Subject: Humanoid upper bodies on wheels for our laboratories

We run a region's public health laboratories and buy by open tender. Night shifts are hard to staff, and most of the work is carrying bottles, racks and boxes between trolleys, benches and shelves laid out for people. We want a humanoid upper body on a wheeled base, with two arms and a head: about 100 a year, for at least eight years.

Each arm must carry 3.5 kg. The robot takes things from trolleys 600 mm high and puts them on shelves 1,900 mm high, in both cases 300 mm in from the front edge of its base. One arm must handle bottles, handles and switches made for fingers. The other must hold boxes up to 55 mm wide squarely. Both must also take our own tools, which have the ISO 9409-1-31.5-4-M5 interface.

It travels through doors 2,000 mm high at 1.2 m/s, over 10 mm thresholds and 4 degree ramps. Our lift platforms allow 150 kg, and the base may cover 550 by 650 mm. It must run for 4 hours between charges. Our charging stations give 48 V at 15 A.

Staff work beside it. It must stop by itself for a person in its path, keep its posture and its load when power fails, and let staff push it free afterwards. The arms are wiped daily with a damp cloth, and no cable may hang where it can catch.

Our own technicians must be able to change the battery from one side, with the robot on its wheels and with ordinary hand tools.

We expect bidders to be robot builders with a machine shop, sheet metal and welding, electronics assembly and several kinds of 3D printing, and with suppliers for castings of every kind, forgings, extrusions, pressings, gears, springs, rubber and plastics. Please state for each point whether it is met, missed or still to be tested.

**Design reasoning**

**What the brief asks of the body**

The load is 3.5 kg in each hand, 7 kg in all. With the base front 284 mm ahead of the axle, the hands work 584 mm ahead of it, from 600 to 1,900 mm high. I take 142 kg as the robot's mass, 149 kg loaded.

**1. Getting the shoulders low, high and forward**

An arm of 298 + 240 mm, plus 172 mm from the last wrist bend to the grip, reaches 710 mm.

- *Lifting column over the axle.* At 584 mm out, √(710² − 584²) = 404 mm of reach is left for height. The shoulders must travel from 1,004 to 1,496 mm, a stroke of 492 mm. At the low end only 414 mm remain between deck and waist, so one sliding stage is too short.
- *Folding leg, chosen.* Ankle, knee and hip pitch; the links are 400 and 450 mm long. With the shank 16° above level, the thigh leaning 10° and the torso bent 60°, the shoulders are 1,182 mm high and 291 mm ahead of the axle. The grip then reaches down to 535 mm. Stretched, with the shank at 65°, the thigh leaning 10° and the torso upright, the shoulders are 1,687 mm high and 69 mm ahead, and the grip reaches up to 2,175 mm. The hip moves back as the torso bends forward, which a column cannot do.

Folded for travel, the robot is 1,750 mm high.

**2. Keeping two driven wheels on an uneven floor**

Two 170 mm hub-motor wheels steer by their speed difference. Four castors, 280 by 390 mm apart, carry the rest. With rigid drive wheels, a 10 mm threshold under the front castors would lift the wheels about 6 mm off the floor. So each wheel sits on a carrier that slides on two 16 mm pillars, 15 mm down and 12 mm up. The pillars take drive and brake forces, so the tyre load comes only from the spring, 19 mm × 14 N/mm = 266 N, and the wheel unit's own weight: about 320 N together. At a friction of 0.8 two tyres pull 510 N.

Floor plate (12 mm) and deck (10 mm) are steel, because weight is useful down there. The battery lies between them.

**3. One joint cartridge in six sizes**

Eighteen joints need torque without play, a brake and a way through for cables. Planetary gears have backlash, and cables led outside would catch. Each cartridge therefore has a strain wave reducer, a frameless motor on a hollow shaft, a power-off brake, two encoder rings and its own driver board. Lasting torque is motor × ratio × 0.7, or the gear's limit if lower.

| Joint | Load, N m | Lasting / peak, N m |
|---|---|---|
| Hip, torso bent 60° | about 170 (28 kg at 0.43 m, 7 kg at 0.73 m) | 269 / 484 |
| Knee, same pose | about 205 (estimate) | 269 / 484 |
| Ankle | about 420 (estimate) in far-out poses, which the controller bars | 316 / 453 |
| Shoulder, arm level | 3.5 × 9.81 × 0.757 = 26, plus about 23 for the arm (estimate) | 47 / 120 |
| Elbow | 3.5 × 9.81 × 0.459 = 16, plus about 8 for the forearm (estimate) | 23.5 / 37 |
| Wrist bend | 3.5 × 9.81 × 0.219 = 7.5, plus about 1.5 for the gripper (estimate) | 7.7 / 19 |

The arm's figures are for the gripper, whose pads have their middle up to 35 mm beyond the grip point taken above; with the wrist's 72 mm offset that is up to 219 mm from its bend. Stretched out level with 3.5 kg, shoulder, elbow and wrist bend can pass their lasting torque, though not their peak. Nearer the body the same happens at the wrist bend, or at the forearm's roll joint, when the gripper lies level and square to that axis. The joints can move through such poses, but the brakes must take over for a longer hold. The ankle's brake holds 3 × 160 = 480 N m, more than its gear's peak.

**4. A thigh of two plates**

Two 23 mm plates of 7075-T6 straddle knee and hip. The left one is bolted to both outputs; the right one rides on thin bearings. The left plate is solid because the waist twists it. Even over the drives, where 8.5 mm remain, that gives about 3 × 110,000 / (122 × 8.5²) = 37 MPa. The right one has pockets and a channel for the cables. A 16 mm tie rod through each joint's hollow shaft holds the plates together.

The waist turns ±150°. A second bearing, 110 mm in bore, shares the torso's tilting load with the reducer's own.

**5. Arms that hide their cables**

Seven axes let the elbow move aside while the hand stays put; six would not. Two roll joints sit in the ends of tubes, and each bending joint is bolted to a disc that flows into a tube. Three loose 2 mm cores run through 8 mm tubes in the hollow shafts and twist there. Caps on O-rings close the discs and barrels without screws. Up the leg, five leads pass through the 17 mm bores of ankle and waist, with a sixth as far as the ankle's board; at knee and hip they loop round the tie rods.

**6. Two different hands**

The left gripper has parallel jaws on paired links and opens 65 mm between its pads. Its 800 N screw gives at least 800 / 2 × 10.1 / 46.8 = 86 N at each jaw, so 3.5 kg at rest needs a friction of 0.2 at the pads. A 400 N screw would need 0.4, with nothing over for acceleration. The stronger one is 24 mm thick, sits in a body 32 mm deep and takes 2.1 s to close the jaws. The right hand has four fingers, each on a 70 N screw actuator, and a thumb with two servos. Both mount through an adapter on the ISO bolt circle.

**7. Stopping, holding, letting go**

A laser scanner looks out of a slot over the front half of the base. Contact bumpers, rear sonars, two stop buttons and a radio stop join it at a safety controller, which drops two contactors in series. Wheel braking is limited to 7 N m each: 2 × 7 / 0.085 = 165 N, or 1.1 m/s². From 1.5 m/s that takes 1.0 m plus the reaction time. Buttons lift the brakes of wheels, leg or arms only while held; those for leg and arms are guarded.

**Bought parts**

Reducers, motors, brakes, bearings, hub wheels, castors, actuators, neck servos, cameras, scanner, computer, safety parts, a 48 V, 45 Ah battery and a 0.5 Ah reserve battery.

**Making 100 a year**

- *Investment casting, A356 ordered in T6:* shank, hip housing, arm links. They are hollow, and some have inner ribs. Cores must draw out, and bored seats carry 1 mm of allowance.
- *Turning:* housings, hubs, caps. Seats that must run true share one chucking.
- *Milling:* cheeks, thigh plates, wheel carriers, shoulder blocks.
- *Laser and bend:* skirts, floor plate, deck, front and rear torso plates. Threads come from drill jigs.
- *Vacuum forming, ABS:* top cover and thigh covers, open shells with leaning walls.
- *Injection moulding, PC-ABS:* four torso shells, 3 mm thick with 1° draft. They need bosses and screw wells that forming cannot give.
- *Nylon powder printing:* hands, head, grilles, wheel covers.

**Order of assembly**

1. Build and test each cartridge on the bench.
2. Floor plate, castors, pillars, sprung wheels, electrics.
3. Ankle cartridge into the shank; cheeks on; shank onto the deck; deck, with four posts under it, onto the chassis. The right cheek floats on its screws until its bearing has set it.
4. Skirts, top cover, battery.
5. Knee, left thigh plate, hip, tie rods, right plate.
6. Waist, torso frame, computer, shoulders, neck, front waist shell.
7. Arms, built outward link by link while the cable is threaded; then the other shells and the head.

**Check against the brief**

The model that follows still lacks the changes asked for here; arm drives, tipping guard and the arms' speed and force beside staff hold up its release.

- *3.5 kg an arm:* missed for lasting work with the arm stretched out level, where shoulder and elbow can pass their lasting torque, and wherever the gripper lies level and square to a wrist axis; to be tested in other poses. Wrist bend and forearm roll need the elbow's cartridge, in larger castings. Their weight adds to the elbow's 24 N m, already past its 23.5, so elbow and upper arm roll need the shoulder's cartridge, and the shoulder a 0.6 N m motor (0.6 × 160 × 0.7 = 67 N m, of which its gear bears 64); balance must then be worked out again. The fingered hand needs a wrap grip; in a pinch it holds only about 1 kg, a miss for small heavy things. Can the gripper take those?
- *Bottles, handles and switches:* to be tested.
- *600 and 1,900 mm, 300 mm in:* met for reach. Balance is to be tested: with both loads I estimate the centre of mass about 70 mm forward, against a working limit of 75. Sideways the limit is 50 mm, so the base must turn rather than the waist.
- *55 mm boxes:* met, 65 mm.
- *ISO tools:* screws and 20 mm pilot bore met; that bore is only 3 mm deep, so the fit of your tools is to be tested; the locating pin hole is missed, since the output's screws take its place. A face plate over them must carry it, setting tools further out, where the elbow has no torque to spare; its thickness has to be worked out with the arm drives.
- *Doors:* met, 1,750 mm high.
- *Base:* met, 476 by 568 mm over wheel covers and bumpers.
- *150 kg:* 130 kg estimated at first; a sum of the pieces comes nearer 142, or 149 with both loads. To be weighed. What the changes add must come off leg and torso, as balance needs the steel in the base.
- *1.2 m/s:* met on the level, 1.5 m/s; missed over thresholds, which it must take at a creep, and down ramps, as the next point but three shows. Can you accept that?
- *Thresholds and ramps:* wheel travel met, 10 of 12 mm up on the threshold and about 7 of 15 mm down at a ramp's foot; climbing to be tested.
- *4 hours:* 48 × 45 / 500 W = 4.3 h when new; the 500 W is to be tested. At that draw 4 hours take 42 Ah, so a battery that has lost 8% of its capacity falls short: a larger one or a lower draw has to be worked out.
- *Charging at 48 V, 15 A:* the socket's rating met; whether your stations' voltage fills the battery, and the fit to their contacts, to be tested. If they give no more than 48 V, the base needs a step-up charger.
- *Stopping for people:* to be tested, on the level and down ramps. Down a 4° ramp the slope takes 149 × 9.81 × sin 4° = 102 N of the 165 N of braking, which leaves 0.42 m/s². From 1.2 m/s it would then need 1.7 m plus the reaction time, so the controller holds it to 0.9 m/s there: 0.9² / (2 × 0.42) = 1.0 m, as from 1.5 m/s on the level. Nothing at the safety controller senses a person in the arms' way; the speed and force they may have beside staff must be worked out before release.
- *Power failure:* met for leg, arms and grips: through the gears the brakes hold 480 N m in the leg, 96 at the shoulder, 36 at the elbow and 18 at the wrist, more than each load in the table, and the grips lock themselves. The waist's brake holds 100 N m; its load with the torso bent and turned has yet to be worked out. Missed for the head, whose servos have no brake; braked ones, though longer, must replace them, in a wider neck. Its width and the helmet's opening round it are still to be worked out.
- *Pushing free:* met by the release buttons. With an empty battery away from a charger they would be dead, so a reserve battery of 0.5 Ah on the deck feeds them then. Its fuse passes 3 A, so it lasts for at least 0.5 × 60 / 3 = 10 minutes of pushing.
- *Wiping:* to be tested; links have 1 mm seams.
- *No loose cable:* missed at one thin thumb lead, which must go under a rubber boot. How that follows the thumb's 100° of swing is still to be worked out.
- *Battery:* met for the main one, six screws, all from behind; missed for the reserve battery. It stands under the top cover, which closes round the leg and has its screws at both sides and the back. It must move to where the battery door uncovers it; that place is still to be found.
- *100 a year for eight years:* not shown yet; suppliers must be asked whether they can deliver the bought parts for that long.

The joints can reach poses that tip the robot or overload ankle and knee for long, so the controller bars them. Against tipping, the safety controller must also watch ankle, knee and hip through sensors of its own and cut the drives in time. Where those sensors sit, and how soon they must cut, is still to be worked out.

A trade-off I accept: moulds are a lot of tooling for 100 sets a year and rest on the eight-year run.

design.py (build123d, millimetres) builds the pieces and their assembly, and ends with product, the parts list, where each made piece names the folder of its shop programs. Part 1 of 6:

FILE: design.py
"""Wheeled humanoid: a differential-drive base, a folding leg, a waist, two seven-axis arms, a hand, a gripper and a head."""

import functools
import math
from bisect import bisect
from collections import defaultdict, namedtuple
from dataclasses import dataclass
from itertools import accumulate

from build123d import *


# ---------------------------------------------------------------- skeleton
ANKLE = Vector(0, -160, 376)  # inside the hump
SHANK, SHANK_RISE = 400, 21
THIGH, THIGH_LEAN = 450, 25.5
WAIST = 190  # from the hip axis up to the waist's output
SHOULDER_X, SHOULDER_Z, SHOULDER_TILT = 216, 505, 30
UPPER_ARM, UPPER_SEAM = 298, 174
FOREARM, FORE_SEAM = 240, 140
WRIST_OFFSET, WRIST_REACH = 72, 50  # from axis 6 to axis 7, and along axis 7 to its output
NECK_PIVOT = Vector(0, -4, 660)
ARM_POSE = {1: (-2, 88, -66, 79, -127, -101, -80), -1: (0, 95, -77, 81, -121, -103, -100)}  # left and right, from the straight arm
ARM_LIMITS = ((-175, 175), (-100, 102), (-175, 175), (-110, 110), (-175, 175), (-110, 95), (-175, 175))

KNEE = ANKLE + Vector(0, SHANK, 0).rotate(Axis.X, SHANK_RISE)
HIP = KNEE + Vector(0, 0, THIGH).rotate(Axis.X, THIGH_LEAN)

# ---------------------------------------------------------------- fits, threads and small helpers
PITCH = {2: 0.4, 2.5: 0.45, 3: 0.5, 4: 0.7, 5: 0.8, 6: 1, 8: 1.25, 10: 1.5, 16: 1.5}
CLEAR = {2: 2.4, 2.5: 2.9, 3: 3.4, 4: 4.5, 5: 5.5, 6: 6.6, 8: 9, 10: 11}
HEAD = {2: 3.8, 2.5: 4.5, 3: 5.5, 4: 7, 5: 8.5, 6: 10, 8: 13}  # ISO 4762
KEY = {2: 1.5, 2.5: 2, 3: 2.5, 4: 3, 5: 4, 6: 5, 8: 6}
SLIP, BOND, SEAT, FREE_FIT = 0.04, 0.05, 0.012, 0.2  # on the diameter: pilots, bonded seats, bearing seats, faces that locate nothing
RETAINED, TIGHT = 0.025, 0.02  # play of a bearing ring that is bonded or floats; undersize of a bore that is pressed on a journal
PILOT = 1.5  # depth of every pilot but the brake's
GAP = 1  # between two links
STOCK = 1  # machining allowance on castings
LEAD_IN = 0.3
UP, DOWN = (0, 0, 1), (0, 0, -1)
LOW = (Align.CENTER, Align.CENTER, Align.MIN)
HIGH = (Align.CENTER, Align.CENTER, Align.MAX)
SIDES = (1, -1)

Bore = namedtuple("Bore", "kind at along d depth blind sink", defaults=(False, 0))  # kind: plain, tap, ream or flat


def ring(circle, count, z=0, start=0):
    """Points of a bolt circle."""
    return [Vector(circle / 2, 0, z).rotate(Axis.Z, start + 360 * k / count) for k in range(count)]


def grid(x, y, z=0):
    """The corners of a rectangle of holes, x by y."""
    return [Vector(a * x / 2, b * y / 2, z) for a in (SIDES if x else (0,)) for b in (SIDES if y else (0,))]


def point(frame, *at):
    return (frame * Pos(Vector(*at))).position


def way(frame, *along):
    return point(frame, *along) - frame.position


def facing(at, z, x=None):
    return Plane(at, x_dir=x, z_dir=z).location


def carried(frame, bores):
    return [b._replace(at=point(frame, b.at), along=way(frame, b.along)) for b in bores]


def broken(profile, size=LEAD_IN):
    """A turned outline of (diameter, z), with a lead-in on every square outside corner; a third value sets that chamfer."""
    points = [Vector(p[0] / 2, p[1]) for p in profile]
    sense = sum(a.cross(b).Z for a, b in zip(points, points[1:] + points[:1]))
    out = []
    for k, p in enumerate(points):
        back, ahead = points[k - 1] - p, points[(k + 1) % len(points)] - p
        c = profile[k][2] if len(profile[k]) > 2 else size
        outside = ahead.cross(back).Z * sense > 0 and abs(back.normalized().dot(ahead.normalized())) < 0.01
        if c and outside and p.X > 0 and min(back.length, ahead.length) > 1.5 * c:
            out += [p + back.normalized() * c, p + ahead.normalized() * c]
        else:
            out.append(p)
    return [(round(2 * p.X, 3), round(p.Y, 3)) for p in out]


def half_section(profile):
    """The sketch that a turned piece is revolved from."""
    with BuildSketch(Plane.XZ) as sketch:
        with BuildLine():
            Polyline([(d / 2, z) for d, z in profile], close=True)
        make_face()
    return sketch.sketch


def spun(profile):
    with BuildPart() as part:
        revolve(half_section(profile))
    return part.part


def rod(d, z0, z1):
    return Solid.make_cylinder(d / 2, abs(z1 - z0), Plane.XY.offset(min(z0, z1)))


def brick(x0, x1, y0, y1, z0, z1):
    return Solid.make_box(abs(x1 - x0), abs(y1 - y0), abs(z1 - z0), Plane((min(x0, x1), min(y0, y1), min(z0, z1))))


def outline(points, plane=Plane.XY):
    """A sketch through (u, v) or (u, v, corner radius)."""
    with BuildSketch(plane) as sketch:
        with BuildLine():
            Polyline([p[:2] for p in points], close=True)
        make_face()
        for p in points:
            if len(p) > 2 and p[2]:
                fillet(sketch.vertices().sort_by_distance((p[0], p[1], 0))[0], p[2])
    faces = [f if f.normal_at().dot(plane.z_dir) > 0 else -f for f in sketch.sketch.faces()]
    return Sketch(faces)


def prism(points, plane, low, high):
    with BuildPart() as part:
        extrude(outline(points, plane.offset(low)), high - low)
    return part.part


def drill_depth(bore):
    """How deep the drill's full diameter goes: three pitches past a blind thread."""
    return bore.depth + (3 * PITCH[bore.d] if bore.kind == "tap" and bore.blind else 0)


def holes(bores):
    """What drills, taps and reamers take away."""
    tools = []
    for b in bores:
        mouth = [(0, -0.5), (b.sink, -0.5), (b.sink, 0), (b.d, (b.sink - b.d) / 2)] if b.sink else [(0, -0.5), (b.d, -0.5)]
        core, deep = b.d - PITCH[b.d] if b.kind == "tap" and b.blind else b.d, drill_depth(b)
        tail = [(core, b.depth), (core, deep)] if deep > b.depth else []
        tip = deep + (0.3 * core if b.blind and b.kind != "flat" else 0)
        tools.append(facing(b.at, b.along) * spun(mouth + [(b.d, b.depth), *tail, (0, tip)]))
    return tools


def threads(bores):
    """The tapped holes of a bought piece."""
    return [{"male": False, "d": b.d, "pitch": PITCH[b.d], "from": tuple(Vector(b.at)), "to": tuple(Vector(b.at) + Vector(b.along) * b.depth)} for b in bores if b.kind == "tap"]


def section(x, y0, y1, z0, z1, n):
    """The outline across X at x. n: 2 an ellipse, 3 full, 6 nearly square."""
    y, half, mid, edges = (y0 + y1) / 2, (y1 - y0) / 2, (z0 + z1) / 2, []
    for high in (z1 - mid, z0 - mid):
        turns = [k * math.pi / 200 for k in range(201)]
        rise = [math.sin(t) ** (2 / n) if 0 < k < 200 else 0 for k, t in enumerate(turns)]
        fine = [(y + half * math.copysign(abs(math.cos(t)) ** (2 / n), math.cos(t)), mid + high * r) for t, r in zip(turns, rise)]
        run = [0, *accumulate(math.dist(a, b) for a, b in zip(fine, fine[1:]))]
        spots = [(bisect(run, s := run[-1] * k / 12) - 1, s) for k in range(1, 12)]
        inner = [[a + (b - a) * (s - run[i]) / (run[i + 1] - run[i]) for a, b in zip(fine[i], fine[i + 1])] for i, s in spots]
        ways = [Vector(0, 0, math.copysign(run[-1] / 12, sign * high)) for sign in SIDES]
        edges.append(Edge.make_spline([Vector(x, *p) for p in (fine[0], *inner, fine[-1])], ways, parameters=list(range(13)), scale=False))
    return Wire(edges)


def even(rows, count):
    """Rows at even steps, on curves that pass through the given ones and never overshoot them."""
    steps = [math.hypot(b[0] - a[0], max(abs(v - u) for u, v in zip(a[1:5], b[1:5]))) for a, b in zip(rows, rows[1:])]
    rates = [[(v - u) / h for u, v in zip(a, b)] for a, b, h in zip(rows, rows[1:], steps)]
    slopes = [rates[0], *([2 * p * q / (p + q) if p * q > 0 else 0 for p, q in zip(a, b)] for a, b in zip(rates, rates[1:])), rates[-1]]
    out = []
    for i in range(count):
        s, k = i * sum(steps) / (count - 1), 0
        while k < len(steps) - 1 and s > steps[k]:
            s, k = s - steps[k], k + 1
        t, h = s / steps[k], steps[k]
        out.append([(1 + 2 * t) * (1 - t) ** 2 * a + t * (1 - t) ** 2 * h * p + t * t * (3 - 2 * t) * b + t * t * (t - 1) * h * q for a, b, p, q in zip(rows[k], rows[k + 1], slopes[k], slopes[k + 1])])
    return out


@functools.cache
def body(rows, count=14):
    """A smooth solid along Z through rows (z, half width in X, y0, y1) or (z, half width, y0, y1, fullness)."""
    laid = even([(r[0], -r[1], r[1], r[2], r[3], r[4] if len(r) > 4 else 2) for r in rows], count)
    return Solid.make_loft([Plane((0, 0, 0), (0, 0, 1), (0, 1, 0)) * section(*r) for r in laid])


def bent(path, thick, radius, low, high):
    """A strip that is bent about Z. The path is its outer face and turns left; radius is the inner one."""
    corners = [Vector(*p) for p in path]
    lefts = [(b - a).normalized().rotate(Axis.Z, 90) for a, b in zip(corners, corners[1:])]
    shifts = [lefts[0], *[(a + b) / (1 + a.dot(b)) for a, b in zip(lefts, lefts[1:])], lefts[-1]]
    radii = [0, *[1] * (len(path) - 2), 0]
    outer = [(p.X, p.Y, r * (radius + thick)) for p, r in zip(corners, radii)]
    inner = [(p.X + s.X * thick, p.Y + s.Y * thick, r * radius) for p, s, r in zip(corners, shifts, radii)]
    return prism(outer + inner[::-1], Plane.XY, low, high)


def facet(a, b, c):
    """The plane through three corners."""
    return Plane(a, z_dir=(Vector(b) - Vector(a)).cross(Vector(c) - Vector(a)))


def faceted(planes, inside, inset, radius):
    """The body within the planes and their mirror images, with rounded edges."""
    with BuildPart() as part:
        with Locations(inside):
            Box(900, 900, 900)
        for plane in planes:
            out = plane.z_dir * math.copysign(1, plane.z_dir.dot(plane.origin - Vector(inside)))
            for s in SIDES if abs(out.X) > 1e-6 else (1,):
                at = plane.origin - out * inset
                split(bisect_by=Plane((s * at.X, at.Y, at.Z), z_dir=(s * out.X, out.Y, out.Z)), keep=Keep.BOTTOM)
        if radius:
            fillet(part.edges(), radius)
    return part.part


def half(part, side):
    """The front (-1) or rear (1) half of a cover, with its seam."""
    return part & brick(-400, 400, side * 0.2, side * 400, 0, 800)


# ---------------------------------------------------------------- standard parts
def socket(key):
    with BuildSketch() as sketch:
        RegularPolygon(key / 2, 6, major_radius=False)
    return sketch.sketch


def make_cap_screw(d, length):
    with BuildPart() as screw:  # ISO 4762
        revolve(half_section([(0, -length), (0.77 * d, -length), (d, 0.12 * d - length), (d, 0), (HEAD[d], 0), (HEAD[d], 0.9 * d), (HEAD[d] - 0.2 * d, d), (0, d)]))
        extrude(Pos(0, 0, d) * socket(KEY[d]), -0.55 * d, mode=Mode.SUBTRACT)
    return screw.part


def make_countersunk_screw(d, length):
    with BuildPart() as screw:  # ISO 10642
        revolve(half_section([(0, -length), (0.8 * d, -length), (d, 0.1 * d - length), (d, -0.62 * d), (2.24 * d, 0), (0, 0)]))
        extrude(socket(KEY[d] * 0.8), -0.44 * d, mode=Mode.SUBTRACT)
    return screw.part


def make_button_screw(d, length):
    head = (1.9 if d < 6 else 1.75) * d
    with BuildPart() as screw:  # ISO 7380
        revolve(half_section([(0, -length), (0.77 * d, -length), (d, 0.12 * d - length), (d, 0), (head, 0), (head, 0.08 * d), (0.82 * head, 0.34 * d), (0.85 * d, 0.55 * d), (0, 0.55 * d)]))
        extrude(Pos(0, 0, 0.55 * d) * socket(KEY[d] * 0.8), -0.33 * d, mode=Mode.SUBTRACT)
    return screw.part


CLINCH_SHANK = 5.4


def make_clinch_nut():
    with BuildPart() as nut:  # M4; its shank is pressed into the sheet under z = 0
        revolve(half_section([(4, -0.9), (CLINCH_SHANK, -0.9), (CLINCH_SHANK, 0), (7.9, 0), (7.9, 2), (4, 2)]))
    return nut.part


def make_tapping_screw(d, length):
    with BuildPart() as screw:
        revolve(half_section([(0, -length), (0.2 * d, -length), (d, 0.8 * d - length), (d, 0), (1.9 * d, 0), (1.9 * d, 0.48 * d), (1.24 * d, 0.83 * d), (0, 0.83 * d)]))
        with Locations(*[Location((0, 0, 0.83 * d), (0, 0, a)) for a in (0, 90)]):
            Box(d, 0.25 * d, 0.45 * d, align=HIGH, mode=Mode.SUBTRACT)
    return screw.part


def make_pin(d, length):
    with BuildPart() as pin:  # ISO 2338
        Cylinder(d / 2, length, align=LOW)
        chamfer(pin.edges().filter_by(GeomType.CIRCLE), 0.1 * d)
    return pin.part


def make_standoff(length, d=3):
    key, stud, thread = STANDOFFS[d]
    with BuildPart() as standoff:  # male and female
        extrude(socket(key), length)
        Cylinder(d / 2, stud, align=HIGH)
        with Locations((0, 0, length)):
            Cylinder(d / 2, thread, align=HIGH, mode=Mode.SUBTRACT)
    return standoff.part


STANDOFFS = {3: (5.5, 5, 7), 4: (7, 10, 9)}  # across flats, stud, depth of the thread
Bearing = namedtuple("Bearing", "name bore d width grams")


def race(bearing):
    """The inner ring's outside diameter."""
    return bearing.bore + 0.36 * (bearing.d - bearing.bore)


def ball_track(bearing, play):
    mid, ball = bearing.width / 2, 0.27 * bearing.width - play
    return [(race(bearing) + 2 * play, mid - ball, 0), (race(bearing) + 2 * play - 0.7 * ball, mid, 0), (race(bearing) + 2 * play, mid + ball, 0)]


def make_inner_ring(bearing):
    with BuildPart() as inner:
        revolve(half_section(broken([(bearing.bore, 0), (race(bearing), 0, 0), *ball_track(bearing, 0), (race(bearing), bearing.width, 0), (bearing.bore, bearing.width)], 0.2)))
    return inner.part


def make_outer_ring(bearing):
    with BuildPart() as outer:  # with its balls and seals
        revolve(half_section(broken([(race(bearing) + 0.1, 0, 0), (bearing.d, 0), (bearing.d, bearing.width), (race(bearing) + 0.1, bearing.width, 0), *ball_track(bearing, 0.05)[::-1]], 0.2)))
    return outer.part


# ---------------------------------------------------------------- joint cartridges
# z = 0 is the output face; everything else lies below it. Depths count down from that face.
Core = namedtuple("Core", "name bearing tail tube_bore stub tight brake_d brake_h brake_grams screw screw_length circle lead board_d keeper magnet")  # magnet: outside of the motor's encoder ring
SMALL = Core("small", Bearing("6703", 17, 23, 4, 4), Bearing("6700", 10, 15, 4, 1.9), 8, 15, 0.03, 38, 9, 55, 2, 20, 33, 2.5, 41, 10, 26)
LARGE = Core("large", Bearing("6806", 30, 42, 7, 24), Bearing("6704", 20, 27, 4, 6), 17, 28, 0.04, 68, 16, 340, 3, 30, 60, 5, 68, 16, 46)
Gear = namedtuple("Gear", "cup ratio mean_nm peak_nm grams split")  # split: the depth at which the output bearing meets the circular spline
Brake = namedtuple("Brake", "name nm")  # through the gear it gives about the gear's own peak
CARRIER_H, FILM_T, BOARD_T = 5, 0.5, 1.6
MAGNET_W, POLES = 3, 20  # the motor's encoder ring has as many poles as its rotor
BRAKE_PILOT, BRAKE_GAP, BRAKE_SHIM = 1, 0.15, 0.5  # the shim's nominal thickness
TUBE_GAP = 1.5  # the turning cable tube ends this far short of the fixed board
GROMMET_BORE = 4.4  # it closes on an arm's three cores
SHOULDER_RING = 8  # the tapped ring in a link that a cartridge is clamped on
WASHER_ROOM = 0.7
EFFICIENCY, OVERLOAD = 0.7, 3  # of a reducer; a motor's peak over its lasting torque


@dataclass(frozen=True)
class Drive:
    size: int
    core: Core
    gear: Gear
    holder: Brake
    d: int
    length: int
    flange: int
    bolt: int
    bolt_circle: float
    bolts: int
    out_d: int
    out_bolt: int
    out_circle: int
    out_bolts: int
    stator: int
    stator_bore: int
    rotor_bore: int
    stack: int
    turns: float
    motor_nm: float
    motor_grams: int

    rated = property(lambda j: min(j.gear.mean_nm, round(j.motor_nm * j.gear.ratio * EFFICIENCY, 1)))
    peak = property(lambda j: min(j.gear.peak_nm, round(OVERLOAD * j.rated)))
    teeth_d = property(lambda j: round(j.size * 2.54, 1))
    spigot = property(lambda j: round(j.teeth_d + 4))
    front = property(lambda j: PILOT + GAP + j.bolt)  # the case's front, under the screw heads
    split = property(lambda j: j.gear.split)
    seat = property(lambda j: j.length + 2 * j.flange)  # the face that bears on the link
    housing_d = property(lambda j: j.stator + (4 if j.core is SMALL else 5))
    neck = property(lambda j: j.housing_d + (1 if j.core is SMALL else 2))  # the link's bore round the motor
    stack_top = property(lambda j: j.length + j.core.bearing.width + 1.5 + j.turns)
    wall = property(lambda j: j.stack_top + j.stack + j.turns + 1)
    brake = property(lambda j: j.wall + j.core.bearing.width + 2)
    rings = property(lambda j: j.brake + j.core.brake_h)
    board = property(lambda j: j.rings + CARRIER_H + FILM_T)
    back = property(lambda j: j.board + BOARD_T)
    tube = property(lambda j: j.board - TUBE_GAP)
    dowel = property(lambda j: 3 if j.core is SMALL else 5)
    bolt_length = property(lambda j: 5 * math.ceil((j.seat - j.front + 2 * j.bolt) / 5))


D14 = Drive(14, SMALL, Gear("flat cup", 100, 7.7, 19, 290, 14), Brake("wrist", 0.18), 55, 25, 3, 3, 49, 6, 36, 3, 28, 4, 38, 26, 19, 6, 3, 0.11, 55)
D17 = Drive(17, SMALL, Gear("flat cup", 120, 27, 37, 390, 15), Brake("elbow", 0.3), 62, 27, 3, 3, 56, 6, 40, 4, 29, 6, 43, 29, 21, 10, 3.5, 0.28, 95)
D20 = Drive(20, SMALL, Gear("long cup", 160, 64, 120, 720, 14), Brake("small", 0.6), 70, 42, 3, 3, 64, 12, 46, 4, 34, 6, 50, 35, 26, 12, 4, 0.42, 140)
D25 = Drive(25, LARGE, Gear("flat cup", 100, 75, 110, 1150, 21), Brake("waist", 1), 85, 37, 4, 3, 79, 12, 60, 6, 45, 6, 66, 47, 37, 16, 5, 1, 330)
D32 = Drive(32, LARGE, Gear("long cup", 160, 281, 484, 2900, 18), Brake("large", 3), 112, 60, 5, 4, 104, 12, 80, 8, 60, 8, 85, 63, 51, 23, 5.5, 2.4, 650)
D40 = Drive(40, LARGE, Gear("flat cup", 160, 316, 453, 3400, 29), D32.holder, 126, 52, 5, 5, 117, 12, 92, 8, 72, 8, 100, 73, 62, 22, 7, 3.4, 900)
DRIVES = (D14, D17, D20, D25, D32, D40)


def case_points(j, depth):
    return ring(j.bolt_circle, j.bolts, -depth, 180 / j.bolts)


def case_holes(j, depth, through):
    return [Bore("plain", p, DOWN, CLEAR[j.bolt], through) for p in case_points(j, depth)]


def keeper_holes(j, depth, sink=0):
    """Two M2 screws hold housing and bearing plate on the reducer until the cartridge is in its link."""
    return [Bore("plain", p, UP, CLEAR[2], j.flange + 0.5, sink=sink) for p in ring(j.bolt_circle, 2, -depth)]


def keeper_threads(j):
    return [Bore("tap", b.at, UP, 2, j.core.keeper - 2 * j.flange + 2) for b in keeper_holes(j, j.length)]


def seat_holes(j, blind):
    """The link's threads for a cartridge."""
    reach = j.front + j.bolt_length - j.seat + 2 * PITCH[j.bolt]
    return [Bore("tap", p, DOWN, j.bolt, math.ceil(reach) if blind else SHOULDER_RING + 0.5, blind) for p in case_points(j, j.seat)]


def out_points(j, z=0):
    return ring(j.out_circle, j.out_bolts, z)


def dowel_point(j):
    return ring(j.out_circle, 1, 0, 30 if j.out_bolts == 4 else 180 / j.out_bolts)[0]


def out_threads(j):
    return [Bore("tap", p, DOWN, j.out_bolt, min(2.2 * j.out_bolt, j.split - 3)) for p in out_points(j)]


def driven_holes(j, thick):
    """Screw and dowel holes of a piece that is bolted on an output."""
    return [*[Bore("plain", p, UP, CLEAR[j.out_bolt], thick + 0.5) for p in out_points(j)], Bore("ream", dowel_point(j), UP, j.dowel, thick + 0.5)]


def stack_points(core, z=0):
    """The three screws that hold brake, carrier and board."""
    return ring(core.circle, 3, z, 90)


def lead_points(core, z=0):
    """Where the motor's and the brake's leads come through."""
    return ring(core.circle, 3, z, 30)[:2]


def make_output_outer_ring(j):
    track, mid, seal = j.out_d + 0.2, -(j.front + 3 + j.split) / 2, j.out_d + 5
    roller = 0.3 * (j.split - j.front - 3)
    with BuildPart() as outer:
        revolve(half_section(broken([(seal, -j.front, 0), (j.d - SLIP, -j.front), (j.d - SLIP, -j.split, 0), (track, -j.split, 0), (track, mid - roller), (track + 2 * roller, mid, 0), (track, mid + roller), (track, -j.front - 2.5, 0), (seal, -j.front - 2.5)])))
        add(holes(case_holes(j, j.front, j.length)), mode=Mode.SUBTRACT)
    return outer.part


def make_output_inner_ring(j):
    mid, roller, bore = -(j.front + 3 + j.split) / 2, 0.3 * (j.split - j.front - 3) - 0.1, j.core.tail.bore
    with BuildPart() as inner:  # with its crossed rollers and its dowel
        revolve(half_section(broken([(bore, 0), (j.out_d - SLIP, 0), (j.out_d - SLIP, mid + roller), (j.out_d + 2 * roller, mid, 0), (j.out_d - SLIP, mid - roller), (j.out_d - SLIP, -j.split, 0), (bore, -j.split, 0)])))
        add(holes(out_threads(j)), mode=Mode.SUBTRACT)
        with Locations(dowel_point(j)):
            add(spun(broken([(0, 0), (j.dowel - 0.02, 0, 0), (j.dowel - 0.02, 3), (0, 3)])))
    return inner.part


def make_lip_seal(j):
    with BuildPart() as seal:
        revolve(half_section([(j.out_d + 5, -j.front), (j.out_d + 5, -j.front - 2.5), (j.out_d + 3, -j.front - 2.5), (j.out_d + 3, -j.front - 1), (j.out_d, -j.front - 2), (j.out_d, -j.front - 1.2), (j.out_d + 2, -j.front)]))
    return seal.part


def make_circular_spline(j):
    teeth = j.length - PILOT - 0.22 * j.length
    with BuildPart() as spline:
        revolve(half_section(broken([(j.spigot, -j.split, 0), (j.d - SLIP, -j.split, 0), (j.d - SLIP, -j.length), (j.spigot, -j.length), (j.spigot, -j.length + PILOT + 0.5), (j.teeth_d + 0.1, -j.length + PILOT + 0.5, 0), (j.teeth_d + 0.1, -teeth, 0), (j.spigot, -teeth)])))
        add(holes(case_holes(j, j.front, j.length) + keeper_threads(j)), mode=Mode.SUBTRACT)
    return spline.part


def make_flexspline(j):
    bore, boss, end = j.core.tail.bore + 1, 0.6 * j.teeth_d, -j.length + PILOT + 0.5
    with BuildPart() as cup:
        revolve(half_section([(bore, -j.split), (boss, -j.split), (boss, -j.split - 0.6), (j.teeth_d, -j.split - 0.6), (j.teeth_d, end), (j.teeth_d - 1.4, end), (j.teeth_d - 1.4, -j.split - 1.3), (boss, -j.split - 1.3), (boss, -j.split - 2), (bore, -j.split - 2)]))
    return cup.part


def cam_top(j):
    return j.length - PILOT - 0.5 - round(0.22 * j.length)


def collar(core):
    """The diameter of what bears on a main bearing's inner ring."""
    return core.bearing.bore + 1.9


def make_wave_generator(j):
    end, rim, hub = -j.length + PILOT + 0.5, j.teeth_d - 1.5, -j.length - 1
    with BuildPart() as cam:  # with its flexible ball bearing; its hub shuts the front bearing's inner ring in
        revolve(half_section(broken([(j.core.stub, -cam_top(j)), (rim, -cam_top(j)), (rim, end), (0.92 * rim, end, 0), (0.92 * rim, end + 1), (0.8 * rim, end + 1), (0.8 * rim, end, 0),
                                     (collar(j.core), end), (collar(j.core), hub, 0), (j.core.stub, hub)])))
    return cam.part


def bearing_plate_profile(j):
    b, top, low = j.core.bearing, -j.length, -j.length - j.flange
    return broken([(b.d - 2, top + PILOT), (j.spigot - SLIP, top + PILOT), (j.spigot - SLIP, top), (j.d - FREE_FIT, top), (j.d - FREE_FIT, low), (j.stator, low), (j.stator, low - PILOT),
                   (b.d + 4, low - PILOT), (b.d + 4, top - 1 - b.width, 0), (b.d + RETAINED, top - 1 - b.width), (b.d + RETAINED, top - 1), (b.d - 2, top - 1)])


def bearing_plate_holes(j):
    return case_holes(j, j.length, j.flange + 0.5) + keeper_holes(j, j.length + j.flange)


def make_bearing_plate(j):
    with BuildPart() as plate:
        revolve(half_section(bearing_plate_profile(j)))
        add(holes(bearing_plate_holes(j)), mode=Mode.SUBTRACT)
    return plate.part


def stator_housing_profile(j):
    b, top, rim, floor = j.core.bearing, -j.length - j.flange, -j.stack_top - j.stack, -j.wall - j.core.bearing.width - WASHER_ROOM
    heel, pilot = 4 if j.housing_d > j.core.brake_d + 20 else LEAD_IN, b.d + 2 - SLIP  # the trunk passes the leg housings' heels
    return broken([(j.stator + BOND, top), (j.d - FREE_FIT, top), (j.d - FREE_FIT, -j.seat), (j.housing_d, -j.seat), (j.housing_d, -j.brake, heel), (pilot, -j.brake), (pilot, -j.brake - BRAKE_PILOT),
                   (b.d - 3, -j.brake - BRAKE_PILOT), (b.d - 3, floor), (b.d + SEAT, floor), (b.d + SEAT, -j.wall), (j.stator - 1.5, -j.wall), (j.stator - 1.5, rim), (j.stator + BOND, rim)])


def stator_housing_holes(j):
    thick = j.brake - j.wall + 0.5
    return [*case_holes(j, j.length + j.flange, j.flange + 0.5), *keeper_holes(j, j.seat, 4.9), *[Bore("tap", p, UP, j.core.screw, thick) for p in stack_points(j.core, -j.brake)],
            Bore("plain", lead_points(j.core, -j.brake)[0], UP, j.core.lead, thick)]


def make_stator_housing(j):
    with BuildPart() as housing:
        revolve(half_section(stator_housing_profile(j)))
        add(holes(stator_housing_holes(j)), mode=Mode.SUBTRACT)
    return housing.part


def make_stator(j):
    top, low = -j.stack_top, -j.stack_top - j.stack
    with BuildPart() as stator:  # laminations between two potted end windings
        revolve(half_section(broken([(j.stator_bore, top, 0), (j.stator_bore + 2, top), (j.stator_bore + 2, top + j.turns, 0.6), (j.stator - 3, top + j.turns, 0.6), (j.stator - 3, top), (j.stator, top), (j.stator, low),
                                     (j.stator - 3, low), (j.stator - 3, low - j.turns, 0.6), (j.stator_bore + 2, low - j.turns, 0.6), (j.stator_bore + 2, low), (j.stator_bore, low, 0)])))
    return stator.part


def make_rotor(j):
    with BuildPart() as rotor:
        revolve(half_section(broken([(j.rotor_bore, -j.stack_top), (j.stator_bore - 1.2, -j.stack_top), (j.stator_bore - 1.2, -j.stack_top - j.stack), (j.rotor_bore, -j.stack_top - j.stack)])))
    return rotor.part


def rotor_shaft_seats(j):
    """What is ground, as (diameter, from, to): the wave generator's press fit and both bearing seats."""
    b, cam = j.core.bearing, -j.length - 1.2
    return [(j.core.stub + j.core.tight, cam, -cam_top(j)), (b.bore + SEAT, -j.length - 1 - b.width, cam), (b.bore + SEAT, -j.rings - 1.5, -j.wall)]


def rotor_shaft_profile(j, left=0):
    """left: what turning leaves on the seats' diameters."""
    tail, bore = j.core.tail, j.core.tail.bore + 1
    (stub, cam, top), (journal, front, _), (_, end, rear) = [(d + left, *span) for d, *span in rotor_shaft_seats(j)]
    low, shoulder, seat = -j.stack_top - j.stack, collar(j.core), j.rotor_bore - BOND
    step = [(shoulder, front), (shoulder, -j.stack_top), (seat, -j.stack_top)] if seat > shoulder + 1 else [(seat, front)]
    return broken([(bore, top), (stub, top), (stub, cam), (journal, cam), (journal, front), *step, (seat, low), (seat + 2, low), (seat + 2, low - 1.5), (shoulder, low - 1.5), (shoulder, rear), (journal, rear),
                   (journal, end, 0.2), (tail.d + BOND, end, 0.2), (tail.d + BOND, end + tail.width), (tail.d - 1.5, end + tail.width, 0), (tail.d - 1.5, end + tail.width + 1), (bore, end + tail.width + 1)])


def make_rotor_shaft(j):
    with BuildPart() as shaft:
        revolve(half_section(rotor_shaft_profile(j)))
    return shaft.part


def make_cable_tube(j):
    with BuildPart() as tube:
        with BuildSketch():
            Circle((j.core.tail.bore - BOND) / 2)
            Circle(j.core.tube_bore / 2, mode=Mode.SUBTRACT)
        extrude(amount=-j.tube)
    return tube.part


def make_wave_washer(core):
    with BuildPart() as washer:  # it is waved, and 1.6 high when free; drawn flat at its fitted height
        with BuildSketch():
            Circle(core.bearing.d / 2 - 0.3)
            Circle(core.bearing.d / 2 - 1.5, mode=Mode.SUBTRACT)
        extrude(amount=WASHER_ROOM)
    return washer.part


def make_brake_body(core):
    bore, slot, h, pilot = core.bearing.bore + 3.4, core.circle - core.lead - 2, core.brake_h, core.bearing.d + 2
    with BuildPart() as brake:  # magnet, coil and pole faces
        revolve(half_section(broken([(bore, -PILOT, 0), (pilot, -PILOT), (pilot, 0), (core.brake_d, 0), (core.brake_d, -h), (bore, -h, 0), (bore, -0.85 * h, 0), (slot, -0.85 * h), (slot, -0.65 * h), (bore, -0.65 * h, 0)])))
        add(holes([*[Bore("plain", p, DOWN, CLEAR[core.screw], h) for p in stack_points(core)], Bore("plain", lead_points(core)[0], DOWN, core.lead, h)]), mode=Mode.SUBTRACT)
    return brake.part


def make_brake_disc(core):
    bore, rim, front, back = core.bearing.bore - TIGHT, core.circle - core.lead - 3, -0.65 * core.brake_h - BRAKE_GAP, -0.85 * core.brake_h + BRAKE_GAP
    with BuildPart() as disc:  # it is pressed on until its hub meets the shim
        revolve(half_section([(bore, 2 - BRAKE_SHIM), (collar(core), 2 - BRAKE_SHIM), (collar(core), front), (rim, front), (rim, back), (bore, back)]))
    return disc.part


def make_brake_shim(core):
    """It sets the brake's gap within 0.02. Each is picked after gauging the depth from the brake's seat to the rear bearing's inner ring."""
    with BuildPart() as shim:
        with BuildSketch():
            Circle(collar(core) / 2)
            Circle((core.bearing.bore + BOND) / 2, mode=Mode.SUBTRACT)
        extrude(amount=BRAKE_SHIM)
    return shim.part


def make_motor_encoder_ring(core):
    bore, seat, inside = core.bearing.bore + BOND, 0.15 * core.brake_h + BRAKE_GAP, core.magnet - 2 * MAGNET_W
    with BuildPart() as magnet:  # its hub sits on the brake disc
        revolve(half_section([(bore, seat), (bore + 2.2, seat), (bore + 2.2, -0.6), (core.magnet, -0.6), (core.magnet, -3.5), (inside, -3.5), (inside, -1.5), (bore, -1.5)]))
    return magnet.part


def make_output_encoder_ring(core):
    bore, d = core.tail.bore, core.bearing.bore + 1
    with BuildPart() as magnet:  # its hub sits on the tail bearing's inner ring
        revolve(half_section([(bore, -1.5), (bore + 1.6, -1.5), (bore + 1.6, -2), (d, -2), (d, -3.5), (bore, -3.5)]))
    return magnet.part


def carrier_bore(core):
    return core.circle - core.lead - 2.5


def board_carrier_profile(core):
    """Its lip centres it on the brake, and it leads the board's heat that way."""
    bore, lip = carrier_bore(core), core.brake_d + SLIP
    return broken([(bore, 0), (lip, 0), (lip, PILOT), (core.brake_d + 3, PILOT), (core.brake_d + 3, -CARRIER_H), (bore, -CARRIER_H)])


def board_carrier_holes(core):
    return [*[Bore("plain", p, DOWN, CLEAR[core.screw], CARRIER_H + 0.5) for p in stack_points(core)], *[Bore("plain", p, DOWN, core.lead, CARRIER_H + 0.5) for p in lead_points(core)]]


def make_board_carrier(core):
    with BuildPart() as carrier:
        revolve(half_section(board_carrier_profile(core)))
        add(holes(board_carrier_holes(core)), mode=Mode.SUBTRACT)
    return carrier.part


def make_board_film(core):
    with BuildPart() as film:  # it insulates the board from its carrier
        with BuildSketch():
            Circle(core.brake_d / 2 + 1.5)
            Circle(carrier_bore(core) / 2 - 0.5, mode=Mode.SUBTRACT)
            with Locations(*stack_points(core)):
                Circle(CLEAR[core.screw] / 2, mode=Mode.SUBTRACT)
            with Locations(*lead_points(core)):
                Circle(core.lead / 2, mode=Mode.SUBTRACT)
        extrude(amount=FILM_T)
    return film.part


def board_bore(core):
    return core.tube_bore + 1


def make_board_grommet():
    """It keeps the bus off the board's edge and grips it, so that the cores twist in the straight tube and not in the bend or at the plug."""
    hole, top = board_bore(SMALL), BOARD_T + 0.6
    with BuildPart() as grommet:  # z = 0 is the board's underside
        revolve(half_section([(GROMMET_BORE, -0.6), (hole + 0.6, -0.6), (hole + 1.4, 0), (hole, 0), (hole, BOARD_T), (hole + 1.4, BOARD_T), (hole + 1.4, top), (GROMMET_BORE + 2, top), (GROMMET_BORE, top - 1.6)]))
    return grommet.part


def make_driver_board(core):
    with BuildPart() as board:  # its underside carries the two encoder chips
        with BuildSketch():
            Circle(core.board_d / 2)
            Circle(board_bore(core) / 2, mode=Mode.SUBTRACT)
            with Locations(*stack_points(core)):
                Circle(core.screw / 2 + 0.1, mode=Mode.SUBTRACT)
        extrude(amount=BOARD_T)
    return board.part


# ---------------------------------------------------------------- arm links
# A link's origin is the centre of its bending joint: Y is that joint's axis, Z runs toward the hand.
Barrel = namedtuple("Barrel", "name drive d face top pocket way window")  # face: how far the driven disc lies from the link's middle; top, pocket: of that disc
Way = namedtuple("Way", "d z run")  # the disc's slanting cable hole, its height under the cap's rim, and the height at which the cable crosses the floor
SHOULDER = Barrel("Shoulder", D20, 78, 34, 17, 44, Way(8, 9.3, 12), (4.5, -12.5, 6.5))  # window: half width, and from where to where behind the tapped ring
ELBOW = Barrel("Elbow", D17, 70, 31, 13, 54, Way(6, 7, 8.3), (8, 1, 14))
WRIST = Barrel("Wrist", D14, 62, 29, 13, 46, ELBOW.way, None)
Roll = namedtuple("Roll", "name drive d band screw screws")  # band: width of the black ring in the seam; screws: round the hub
SHOULDER_ROLL = Roll("Shoulder", D20, 84, 0, 4, 12)
UPPER_ROLL = Roll("Upper arm", D17, 78, 4, 3, 6)
FORE_ROLL = Roll("Forearm", D14, 65, 2, 3, 6)
SHOULDER_NECK = 62  # from axis 2 back to the end of the first link
DISC_FLOOR, CAP_SEAT, DISC_FILLET = 5, 3, 2
CAP_CORD, CAP_GROOVE = 1.2, (1, 1.5)  # a cap sits on an O-ring: its cord, the groove's depth from the bore and width
CABLE_ROOM = 8  # behind a driver board
HUB_TOP, HUB_FLOOR, HUB_SCREW_Z = 12.5, 4, 8
SINK = {3: 7.4, 4: 9.6}
TUBE_WALL, RIB = 4, 7
CABLE_SLOPE, LINER_L = 23, 35
STUB_D = 44
UPPER_LINE, WRIST_LINE, LINE_DEEP = 40, 20, 0.5  # fine seams: from the upper arm's end, and from the top of the wrist's barrel
END = -PILOT - GAP  # where a link ends, under the output face
REACH = 60  # cores run this far out of a casting
FLANGE_T, TOOL_CIRCLE, TOOL_PILOT = 12, 31.5, 20  # after ISO 9409-1-31.5-4-M5, but the output's screws leave no room for its pin hole
ADAPTER_D, ADAPTER_T = 46, 9

# rows: z, half width, y0, y1
UPPER_ROWS = ((8, 25, -50, -24, 4), (35, 28, -51.5, -16, 4), (55, 31, -50, 6, 3), (80, 36, -45.5, 29, 2.2), (105, 39, -40.5, 38), (130, 39, -39, 39), (UPPER_SEAM + STOCK, 39, -39, 39))
UPPER_ROOM = ((52, 19, -33, -8), (64, 26, -33.5, 9), (82, 31.5, -34, 24), (105, 34.5, -34.5, 33), (130, 34.8, -34.8, 34.8), (UPPER_SEAM + 4, 35, -35, 35))
ELBOW_ROWS = ((UPPER_SEAM + GAP - UPPER_ARM - STOCK, 39, -39, 39), (-100, 39, -39, 39), (-72, 38, -38, 39.5), (-52, 35, -34, 41), (-38, 31, -29.3, 42.5), (-8, 29, -28, 43))
ELBOW_ROOM = ((UPPER_SEAM - UPPER_ARM - 4, 34, -34, 34), (-100, 33.9, -33.9, 33.9), (-72, 33.5, -33.5, 33.8), (-52, 30.5, -29.5, 33.7), (-38, 26.8, -25.3, 33.6), (-14, 19, -17, 33.2))
FORE_ROWS = ((8, 21, -43, -28), (30, 23, -44.5, -14), (44, 26.5, -44, 14), (58, 30.5, -41, 28), (80, 32.5, -36, 32.5), (104, 32.5, -32.5, 32.5), (FORE_SEAM + STOCK, 32.5, -32.5, 32.5))
FORE_ROOM = ((43, 17, -26, 4), (51, 24, -27, 18), (60, 26.5, -27.5, 24.5), (80, 28, -28, 28), (104, 28.3, -28.3, 28.3), (FORE_SEAM + 4, 28.5, -28.5, 28.5))
WRIST_ROWS = ((FORE_SEAM + GAP - FOREARM - STOCK, 32.5, -32.5, 32.5), (-84, 32.5, -32.5, 32.5), (-71, 32, -33.5, 31.5), (-57, 30, -37, 27), (-42, 25, -41, 10), (-28, 21, -42.5, -14), (-8, 19, -41, -26))
WRIST_ROOM = ((FORE_SEAM - FOREARM - 4, 27.5, -27.5, 27.5), (-71, 27.3, -27.3, 27), (-57, 25, -27, 21.5), (-47, 21, -26.5, 11), (-39, 15, -26, -4))


def bend_frame(barrel):
    """The output face of a bending joint, in the frames of both its links."""
    return Pos(0, -barrel.face - PILOT, 0) * Rot(90, 0, 0)


def roll_frame(z):
    """The output face of a roll joint whose driven link begins at z."""
    return Pos(0, 0, z + PILOT)


def tube_frame(seam):
    """The cartridge at the end of a tube, turned so that the cable hole opens between two ribs."""
    return roll_frame(seam + GAP) * Rot(0, 0, 30)


def tool_frame(side):
    return Pos(side * WRIST_REACH, 0, WRIST_OFFSET) * Rot(0, side * 90, 0) * Rot(0, 0, side * 90)


def barrel_back(barrel):
    return -barrel.drive.back - CABLE_ROOM


def barrel_blank(barrel):
    return spun(broken([(0, END + STOCK), (barrel.d, END + STOCK, 0), (barrel.d, barrel_back(barrel) - STOCK, 2), (0, barrel_back(barrel) - STOCK)]))


def barrel_cores(barrel):
    """The two cores that meet behind the tapped ring."""
    j, meet = barrel.drive, -barrel.drive.seat - SHOULDER_RING
    front = [(0, REACH), (j.d - 2 * STOCK, REACH), (j.d - 2 * STOCK, STOCK - j.seat), (j.neck - 2 * STOCK, STOCK - j.seat), (j.neck - 2 * STOCK, meet), (0, meet)]
    return spun(front), rod(barrel.d - 7.5, meet, barrel_back(barrel) - REACH)


def cartridge_seat(j, d, face=END):
    """The faced end of a link of that diameter, and the bore and shoulder that take a cartridge."""
    return spun([(0, face + 2), (d + 1, face + 2), (d + 1, face), (j.d + 1, face), (j.d, face - 0.5), (j.d, -j.seat), (0, -j.seat)])


def barrel_cuts(barrel):
    j, back = barrel.drive, barrel_back(barrel)
    front = [(0, END + 2), (barrel.d + 1, END + 2), (barrel.d + 1, END), (j.d + 1, END), (j.d, END - 0.5), (j.d, -j.seat), (j.neck, -j.seat), (j.neck, -j.seat - SHOULDER_RING - 0.5), (0, -j.seat - SHOULDER_RING - 0.5)]
    rear = [(0, back - 2), (barrel.d + 1, back - 2), (barrel.d + 1, back), (barrel.d - 5, back), (barrel.d - 6, back + 0.5), (barrel.d - 6, back + CAP_SEAT + 0.5), (0, back + CAP_SEAT + 0.5)]
    return [spun(front), spun(rear), *holes(seat_holes(j, False))]


def disc_blank(barrel):
    with BuildPart() as disc:
        with Locations((0, 0, -PILOT)):
            Cylinder(barrel.d / 2, barrel.top + PILOT, align=LOW)
        fillet(disc.edges().sort_by(Axis.Z)[-1], 4)
    return disc.part


def disc_core(barrel):
    return rod(barrel.pocket - 2 * STOCK, DISC_FLOOR + STOCK, barrel.top + REACH)


def disc_clearance(barrel):
    """The room that the other link's barrel turns in."""
    with BuildPart() as room:
        add(rod(barrel.d + 2 * GAP, -PILOT, -2 * REACH))
        fillet(room.edges().sort_by(Axis.Z)[-1], DISC_FILLET)
    return room.part


def pilot_cut(j, face):
    return spun([(0, face - PILOT - 1), (j.out_d + 1, face - PILOT - 1), (j.out_d + 1, face - PILOT), (j.out_d, face - PILOT + 0.5), (j.out_d, face), (0, face)])


def disc_cuts(barrel):
    top, seat, bore = barrel.top, barrel.top - CAP_SEAT, barrel.d - 14
    room = [(0, top + 1), (bore + 1, top + 1), (bore + 1, top), (bore, top - 0.5), (bore, seat), (barrel.pocket, seat), (barrel.pocket, DISC_FLOOR), (0, DISC_FLOOR)]
    return [spun(room), pilot_cut(barrel.drive, 0), *holes(disc_holes(barrel))]


def disc_clock(barrel):
    """An output with four screws is turned so that the cable leaves between two of them."""
    return Rot(0, 0, 45 * (barrel.drive.out_bolts == 4))


def disc_holes(barrel):
    return [*carried(disc_clock(barrel), driven_holes(barrel.drive, DISC_FLOOR + STOCK)), Bore("plain", (0, 0, 0), UP, 12, DISC_FLOOR + STOCK + 0.5)]


def disc_way(barrel, toward):
    """Where the slanting hole passes under the cap's rim, in the link's frame; Z runs into the link's tube."""
    along = Vector(0, math.sin(math.radians(CABLE_SLOPE)), toward * math.cos(math.radians(CABLE_SLOPE)))
    return facing((0, -barrel.face - PILOT - barrel.way.z, toward * (barrel.d / 2 - 8)), along)


def disc_cable_hole(barrel, toward):
    frame, before = disc_way(barrel, toward), 9 + (barrel.d - 16 - barrel.pocket) / 2
    return Bore("plain", point(frame, 0, 0, -before), way(frame, UP), barrel.way.d, before + 45)


def ribs(j, length):
    """The ribs in a tube: they centre the cartridge and take its screws."""
    with BuildPart() as part:
        with BuildSketch(Plane.XY.offset(STOCK - j.seat)):
            with PolarLocations(j.neck / 2 + 15, j.bolts, 180 / j.bolts):
                SlotOverall(30, RIB)
        extrude(amount=-length)
        with BuildSketch(Plane.XY.offset(STOCK - j.seat)):
            with PolarLocations(j.d / 2 - STOCK + 10, j.bolts, 180 / j.bolts):
                Rectangle(20, RIB)
        extrude(amount=j.seat + END)
    return part.part


def tube_cuts(roll):
    j, band = roll.drive, END - roll.band
    return [cartridge_seat(j, roll.d), spun([(roll.d - 3, END + 2), (roll.d + 2, END + 2), (roll.d + 2, band), (roll.d - 3, band)]), *holes(seat_holes(j, True))]


def hub_d(roll):
    return roll.d - 2 * TUBE_WALL


def hub_screw_points(roll, d):
    return ring(d, roll.screws, HUB_SCREW_Z, 180 / roll.screws)


def inward(p):
    return Vector(-p.X, -p.Y, 0).normalized()


def socket_holes(roll):
    return [Bore("plain", p, inward(p), CLEAR[roll.screw], TUBE_WALL + 1, sink=SINK[roll.screw]) for p in hub_screw_points(roll, roll.d)]


def socket_cuts(roll):
    d = hub_d(roll)
    return [spun([(0, -PILOT - 2), (roll.d + 1, -PILOT - 2), (roll.d + 1, -PILOT), (d + 1, -PILOT), (d, 0.5 - PILOT), (d, HUB_TOP), (0, HUB_TOP)]), *holes(socket_holes(roll))]


def neck_core(barrel, room, end):
    """The core of a neck: it stops on the barrel's wall, but for a window into the room behind the ring."""
    place, (x, near, far) = bend_frame(barrel), barrel.window
    ring_back = -barrel.face - PILOT + barrel.drive.seat + SHOULDER_RING
    with BuildPart() as core:
        add(room)
        add(place * rod(barrel.d - 0.5, 5, -2 * REACH), mode=Mode.SUBTRACT)
        extrude(outline([(-x, ring_back + near, 3), (x, ring_back + near, 3), (x, ring_back + far, 3), (-x, ring_back + far, 3)], Plane.XY.offset(end)), -end - 15)
        add([place * slide for slide in barrel_cores(barrel)], mode=Mode.SUBTRACT)
    return core.part


Casting = namedtuple("Casting", "skin cores")  # cores: (solid, the way it is drawn out)


def barrel_slides(barrel, place):
    return [(place * core, way(place, 0, 0, sign)) for core, sign in zip(barrel_cores(barrel), SIDES)]


def poured(casting):
    return casting.skin.cut(*[core for core, _ in casting.cores])


@functools.cache
def shoulder_link_casting():
    end, d = -SHOULDER_NECK - STOCK, SHOULDER_ROLL.d
    with BuildPart() as skin:
        revolve(half_section([(0, end), (d, end), (d, -47), (d - 3, -44), (68, -39), (63, -33), (62, -10), (0, -10)]))
        add(bend_frame(SHOULDER) * barrel_blank(SHOULDER))
    room = spun([(0, end - REACH), (d - 10, end - REACH), (d - 10, -47), (60, -41), (55, -33), (54, -15), (0, -15)])
    return Casting(skin.part, [*barrel_slides(SHOULDER, bend_frame(SHOULDER)), (neck_core(SHOULDER, room, end), Vector(DOWN))])


def make_shoulder_link():
    with BuildPart() as link:
        add(poured(shoulder_link_casting()))
        with Locations(bend_frame(SHOULDER)):
            add(barrel_cuts(SHOULDER), mode=Mode.SUBTRACT)
        with Locations(roll_frame(-SHOULDER_NECK)):
            add(socket_cuts(SHOULDER_ROLL), mode=Mode.SUBTRACT)
    return link.part


@functools.cache
def elbow_link_casting():
    with BuildPart() as skin:
        add(body(ELBOW_ROWS))
        add(bend_frame(ELBOW) * barrel_blank(ELBOW))
    return Casting(skin.part, [*barrel_slides(ELBOW, bend_frame(ELBOW)), (neck_core(ELBOW, body(ELBOW_ROOM), ELBOW_ROWS[0][0]), Vector(DOWN))])


def make_elbow_link():
    with BuildPart() as link:
        add(poured(elbow_link_casting()))
        with Locations(bend_frame(ELBOW)):
            add(barrel_cuts(ELBOW), mode=Mode.SUBTRACT)
        with Locations(roll_frame(UPPER_SEAM + GAP - UPPER_ARM)):
            add(socket_cuts(UPPER_ROLL), mode=Mode.SUBTRACT)
    return link.part


def disc_link_casting(barrel, rows, room, toward):
    """A disc that flows into a tube."""
    place = bend_frame(barrel)
    with BuildPart() as skin:
        add(body(rows))
        add(place * disc_clearance(barrel), mode=Mode.SUBTRACT)
        add(place * disc_blank(barrel))
    return Casting(skin.part, [(place * disc_core(barrel), Vector(0, -1, 0)), (place * disc_clearance(barrel), Vector(0, 1, 0)), (room, Vector(0, 0, toward))])


@functools.cache
def upper_arm_casting():
    skin, cores = disc_link_casting(SHOULDER, UPPER_ROWS, body(UPPER_ROOM) - tube_frame(UPPER_SEAM) * ribs(D17, 110), 1)
    d, z = UPPER_ROLL.d - 2 * LINE_DEEP, UPPER_SEAM - UPPER_LINE
    return Casting(skin - spun([(d, z), (d + 4, z - 2), (d + 4, z + 2)]), cores)


def make_upper_arm():
    with BuildPart() as link:
        add(poured(upper_arm_casting()))
        with Locations(bend_frame(SHOULDER)):
            add(disc_cuts(SHOULDER), mode=Mode.SUBTRACT)
        with Locations(tube_frame(UPPER_SEAM)):
            add(tube_cuts(UPPER_ROLL), mode=Mode.SUBTRACT)
        add(holes([disc_cable_hole(SHOULDER, 1)]), mode=Mode.SUBTRACT)
    return link.part


@functools.cache
def forearm_casting():
    return disc_link_casting(ELBOW, FORE_ROWS, body(FORE_ROOM) - tube_frame(FORE_SEAM) * ribs(D14, 80), 1)

def make_forearm():
    with BuildPart() as link:
        add(poured(forearm_casting()))
        with Locations(bend_frame(ELBOW)):
            add(disc_cuts(ELBOW), mode=Mode.SUBTRACT)
        with Locations(tube_frame(FORE_SEAM)):
            add(tube_cuts(FORE_ROLL), mode=Mode.SUBTRACT)
        add(holes([disc_cable_hole(ELBOW, 1)]), mode=Mode.SUBTRACT)
    return link.part


@functools.cache
def wrist_link_casting():
    return disc_link_casting(WRIST, WRIST_ROWS, body(WRIST_ROOM), -1)


def make_wrist_link():
    with BuildPart() as link:
        add(poured(wrist_link_casting()))
        with Locations(bend_frame(WRIST)):
            add(disc_cuts(WRIST), mode=Mode.SUBTRACT)
        with Locations(roll_frame(FORE_SEAM + GAP - FOREARM)):
            add(socket_cuts(FORE_ROLL), mode=Mode.SUBTRACT)
        add(holes([disc_cable_hole(WRIST, -1)]), mode=Mode.SUBTRACT)
    return link.part


@functools.cache
def wrist_block_casting(side):
    seam, top, d = WRIST.d / 2 + 3, barrel_back(WRIST), WRIST.d - 2 * LINE_DEEP
    with BuildPart() as skin:
        revolve(half_section([(0, 10), (STUB_D, 10), (STUB_D, seam - 1), (STUB_D - 2, seam), (STUB_D, seam + 1), (STUB_D, WRIST_OFFSET - 10), (0, WRIST_OFFSET - 10)]))
        with Locations(bend_frame(WRIST), tool_frame(side)):
            add(barrel_blank(WRIST))
        with Locations(bend_frame(WRIST)):  # the barrel's seam is a step, which leaves the die
            add(spun([(d, top - 2), (d + 2, top - 2), (d + 2, top + WRIST_LINE + 1), (d, top + WRIST_LINE)]), mode=Mode.SUBTRACT)
    return Casting(skin.part, [*barrel_slides(WRIST, bend_frame(WRIST)), *barrel_slides(WRIST, tool_frame(side))])


STUB_CABLE_HOLE = Bore("plain", Vector(0, 22, 21), Vector(0, -1, 0).rotate(Axis.X, -55), 9, 38)


def make_wrist_block(side):
    with BuildPart() as block:
        add(poured(wrist_block_casting(side)))
        with Locations(bend_frame(WRIST), tool_frame(side)):
            add(barrel_cuts(WRIST), mode=Mode.SUBTRACT)
        add(holes([STUB_CABLE_HOLE]), mode=Mode.SUBTRACT)
    return block.part


def hub_profile(roll):
    d, out = hub_d(roll) - SLIP, roll.drive.out_d
    return broken([(12, 0), (out, 0), (out, -PILOT), (d, -PILOT), (d, HUB_TOP, 0.6), (d - 16, HUB_TOP), (d - 16, HUB_FLOOR), (12, HUB_FLOOR, 1)])


def hub_holes(roll):
    return [*driven_holes(roll.drive, HUB_FLOOR), *[Bore("tap", p, inward(p), roll.screw, 9) for p in hub_screw_points(roll, hub_d(roll))]]


def make_hub(roll):
    with BuildPart() as hub:
        revolve(half_section(hub_profile(roll)))
        add(holes(hub_holes(roll)), mode=Mode.SUBTRACT)
    return hub.part


def make_cable_bush(d):
    with BuildPart() as bush:  # z = 0 is under its collar
        revolve(half_section([(d - 3, -HUB_FLOOR + 0.5), (d - 0.6, -HUB_FLOOR + 0.5), (d - BOND, -HUB_FLOOR + 1), (d - BOND, 0), (d + 3, 0), (d + 3, 1), (d - 1.5, 1), (d - 3, 0)]))
    return bush.part


def make_cable_liner(barrel):
    with BuildPart() as liner:
        with BuildSketch():
            Circle((barrel.way.d - BOND) / 2)
            Circle(barrel.way.d / 2 - 0.5, mode=Mode.SUBTRACT)
        extrude(amount=LINER_L)
    return liner.part


def seam_ring_profile(roll):
    return broken([(roll.d - 2.9, END, 0), (roll.d, END, 0), (roll.d, END - roll.band), (roll.d - 2.9, END - roll.band)])


def make_seam_ring(roll):
    with BuildPart() as band:
        revolve(half_section(seam_ring_profile(roll)))
    return band.part


def cap_groove(barrel, kind):
    """The bottom diameter and the middle of a cap's groove."""
    bore, z = (barrel.d - 14, barrel.top - CAP_SEAT + 1.25) if kind == "disc" else (barrel.d - 6, barrel_back(barrel) + 1.5)
    return bore - 2 * CAP_GROOVE[0], z


def groove_cut(d, z):
    low, high = z - CAP_GROOVE[1] / 2, z + CAP_GROOVE[1] / 2
    return spun([(d, low), (d + 4, low), (d + 4, high), (d, high)])


def make_o_ring(bore):
    with BuildPart() as seal:
        Torus((bore + CAP_CORD) / 2, CAP_CORD / 2)
    return seal.part


def disc_cap_profile(barrel):
    d, top, low = barrel.d - 14 - FREE_FIT, barrel.top, barrel.top - CAP_SEAT
    return broken([(0, top + 1.5), (d - 15, top + 1.5), (d - 11, top - 0.5), (d, top - 0.5, 0), (d, low, 0.2), (d - 4, low), (d - 4, low + 1.3), (0, low + 1.3)])


def make_disc_cap(barrel):
    with BuildPart() as cap:
        revolve(half_section(disc_cap_profile(barrel)))
        add(groove_cut(*cap_groove(barrel, "disc")), mode=Mode.SUBTRACT)
    return cap.part


def barrel_cap_profile(barrel):
    d, back = barrel.d - 6 - FREE_FIT, barrel_back(barrel)
    return broken([(0, back - 2), (d + 3, back - 2, 1), (d + 3, back, 0), (d, back), (d, back + CAP_SEAT), (d - 4, back + CAP_SEAT), (d - 4, back - 0.5), (0, back - 0.5)])


def make_barrel_cap(barrel):
    with BuildPart() as cap:
        revolve(half_section(barrel_cap_profile(barrel)))
        add(groove_cut(*cap_groove(barrel, "barrel")), mode=Mode.SUBTRACT)
    return cap.part


TOOL_FLANGE_PROFILE = broken([(12, 0), (D14.out_d, 0), (D14.out_d, -PILOT), (WRIST.d, -PILOT), (WRIST.d, FLANGE_T, 1), (TOOL_PILOT, FLANGE_T), (TOOL_PILOT, FLANGE_T - 3), (12, FLANGE_T - 3)])
TOOL_CLOCK = 11  # the tool's screws lie between the output's
TOOL_POINTS = ring(TOOL_CIRCLE, 4, 0, 45)
TOOL_FLANGE_HOLES = [*[Bore("flat", p, DOWN, 6, FLANGE_T - DISC_FLOOR) for p in out_points(D14, FLANGE_T)], *driven_holes(D14, DISC_FLOOR)[:-1],
                     *[Bore("tap", p.rotate(Axis.Z, TOOL_CLOCK) + Vector(0, 0, FLANGE_T), DOWN, 5, FLANGE_T + 2) for p in TOOL_POINTS], Bore("ream", dowel_point(D14), UP, D14.dowel, FLANGE_T + 0.5)]


def make_tool_flange():
    with BuildPart() as flange:
        revolve(half_section(TOOL_FLANGE_PROFILE))
        add(holes(TOOL_FLANGE_HOLES), mode=Mode.SUBTRACT)
    return flange.part


TOOL_ADAPTER_PROFILE = broken([(12, -2.5), (TOOL_PILOT - SLIP, -2.5), (TOOL_PILOT - SLIP, 0), (ADAPTER_D, 0), (ADAPTER_D, ADAPTER_T, 0.6), (12, ADAPTER_T)])
ADAPTER_POINTS = ring(ADAPTER_D, 4, ADAPTER_T / 2)
TOOL_ADAPTER_HOLES = [*[Bore("plain", p + Vector(0, 0, ADAPTER_T), DOWN, CLEAR[5], ADAPTER_T + 0.5, sink=11.6) for p in TOOL_POINTS], *[Bore("tap", p, inward(p), 3, 7, True) for p in ADAPTER_POINTS]]


def make_tool_adapter():
    with BuildPart() as adapter:
        revolve(half_section(TOOL_ADAPTER_PROFILE))
        add(holes(TOOL_ADAPTER_HOLES), mode=Mode.SUBTRACT)
    return adapter.part


# ---------------------------------------------------------------- base
BASE_X, BASE_Y, CORNER, CORNER_R = 212.5, 275, 45, 14  # half width, half length, chamfer and its radius
HEM, SLOT_LOW, SLOT_HIGH, SLOT_END = 36, 207, 260, -33
SKIRT_T = 1.5
FLOOR_Z, FLOOR_T = 68, 12
FLOOR_TOP = FLOOR_Z + FLOOR_T
DECK_Z, DECK_T, DECK_FRONT = 265, 10, -242
DECK_TOP = DECK_Z + DECK_T
POST_D = 30
POSTS = [Vector(s * x, y) for x, y in ((55, -112), (188, 112)) for s in SIDES]
WHEEL_D, WHEEL_W, WHEEL_X = 170, 46, 163  # WHEEL_X: the inner face
AXLE_Z = WHEEL_D / 2
WHEEL_BRAKE = 7  # N m; no stop, by motor or by brake, pulls harder than this, which is 1.2 m/s2
SLIDE_X, SLIDE_T, AXLE_CIRCLE = 124, 36, 40  # a wheel carrier's inner face and thickness
AXLE_X = SLIDE_X + SLIDE_T
DROOP, BUMP = 15, 12  # a drive wheel's travel: the foot of a 5 degree slope takes 8.4, a 15 sill under two castors 8.5
PILLAR_D, PILLAR_X, PILLAR_Y, BUSHING, BUFFER = 16, SLIDE_X + SLIDE_T / 2, 64, (24, 30), (30, 2)
PILLAR_SEAT, SEAT_D = 5, round(PILLAR_D + SEAT, 3)  # both ends of a pillar stand so deep in bored seats
TOWER_LOW, TOWER_H = FLOOR_TOP + BUFFER[1] + DROOP, 80
BRIDGE_Z, BRIDGE_T = TOWER_LOW + TOWER_H + BUMP + BUFFER[1], 12
SPRING_SEAT, SPRING_POCKET, SPRING_D, SPRING_WIRE, SPRING_FREE, SPRING_COILS = 119, 3, 30, 4, 94, 10.5  # 14 N a mm: with the wheel's weight 320 N on each tyre, 110 at full droop
SPRING_FITTED = BRIDGE_Z + SPRING_POCKET - SPRING_SEAT
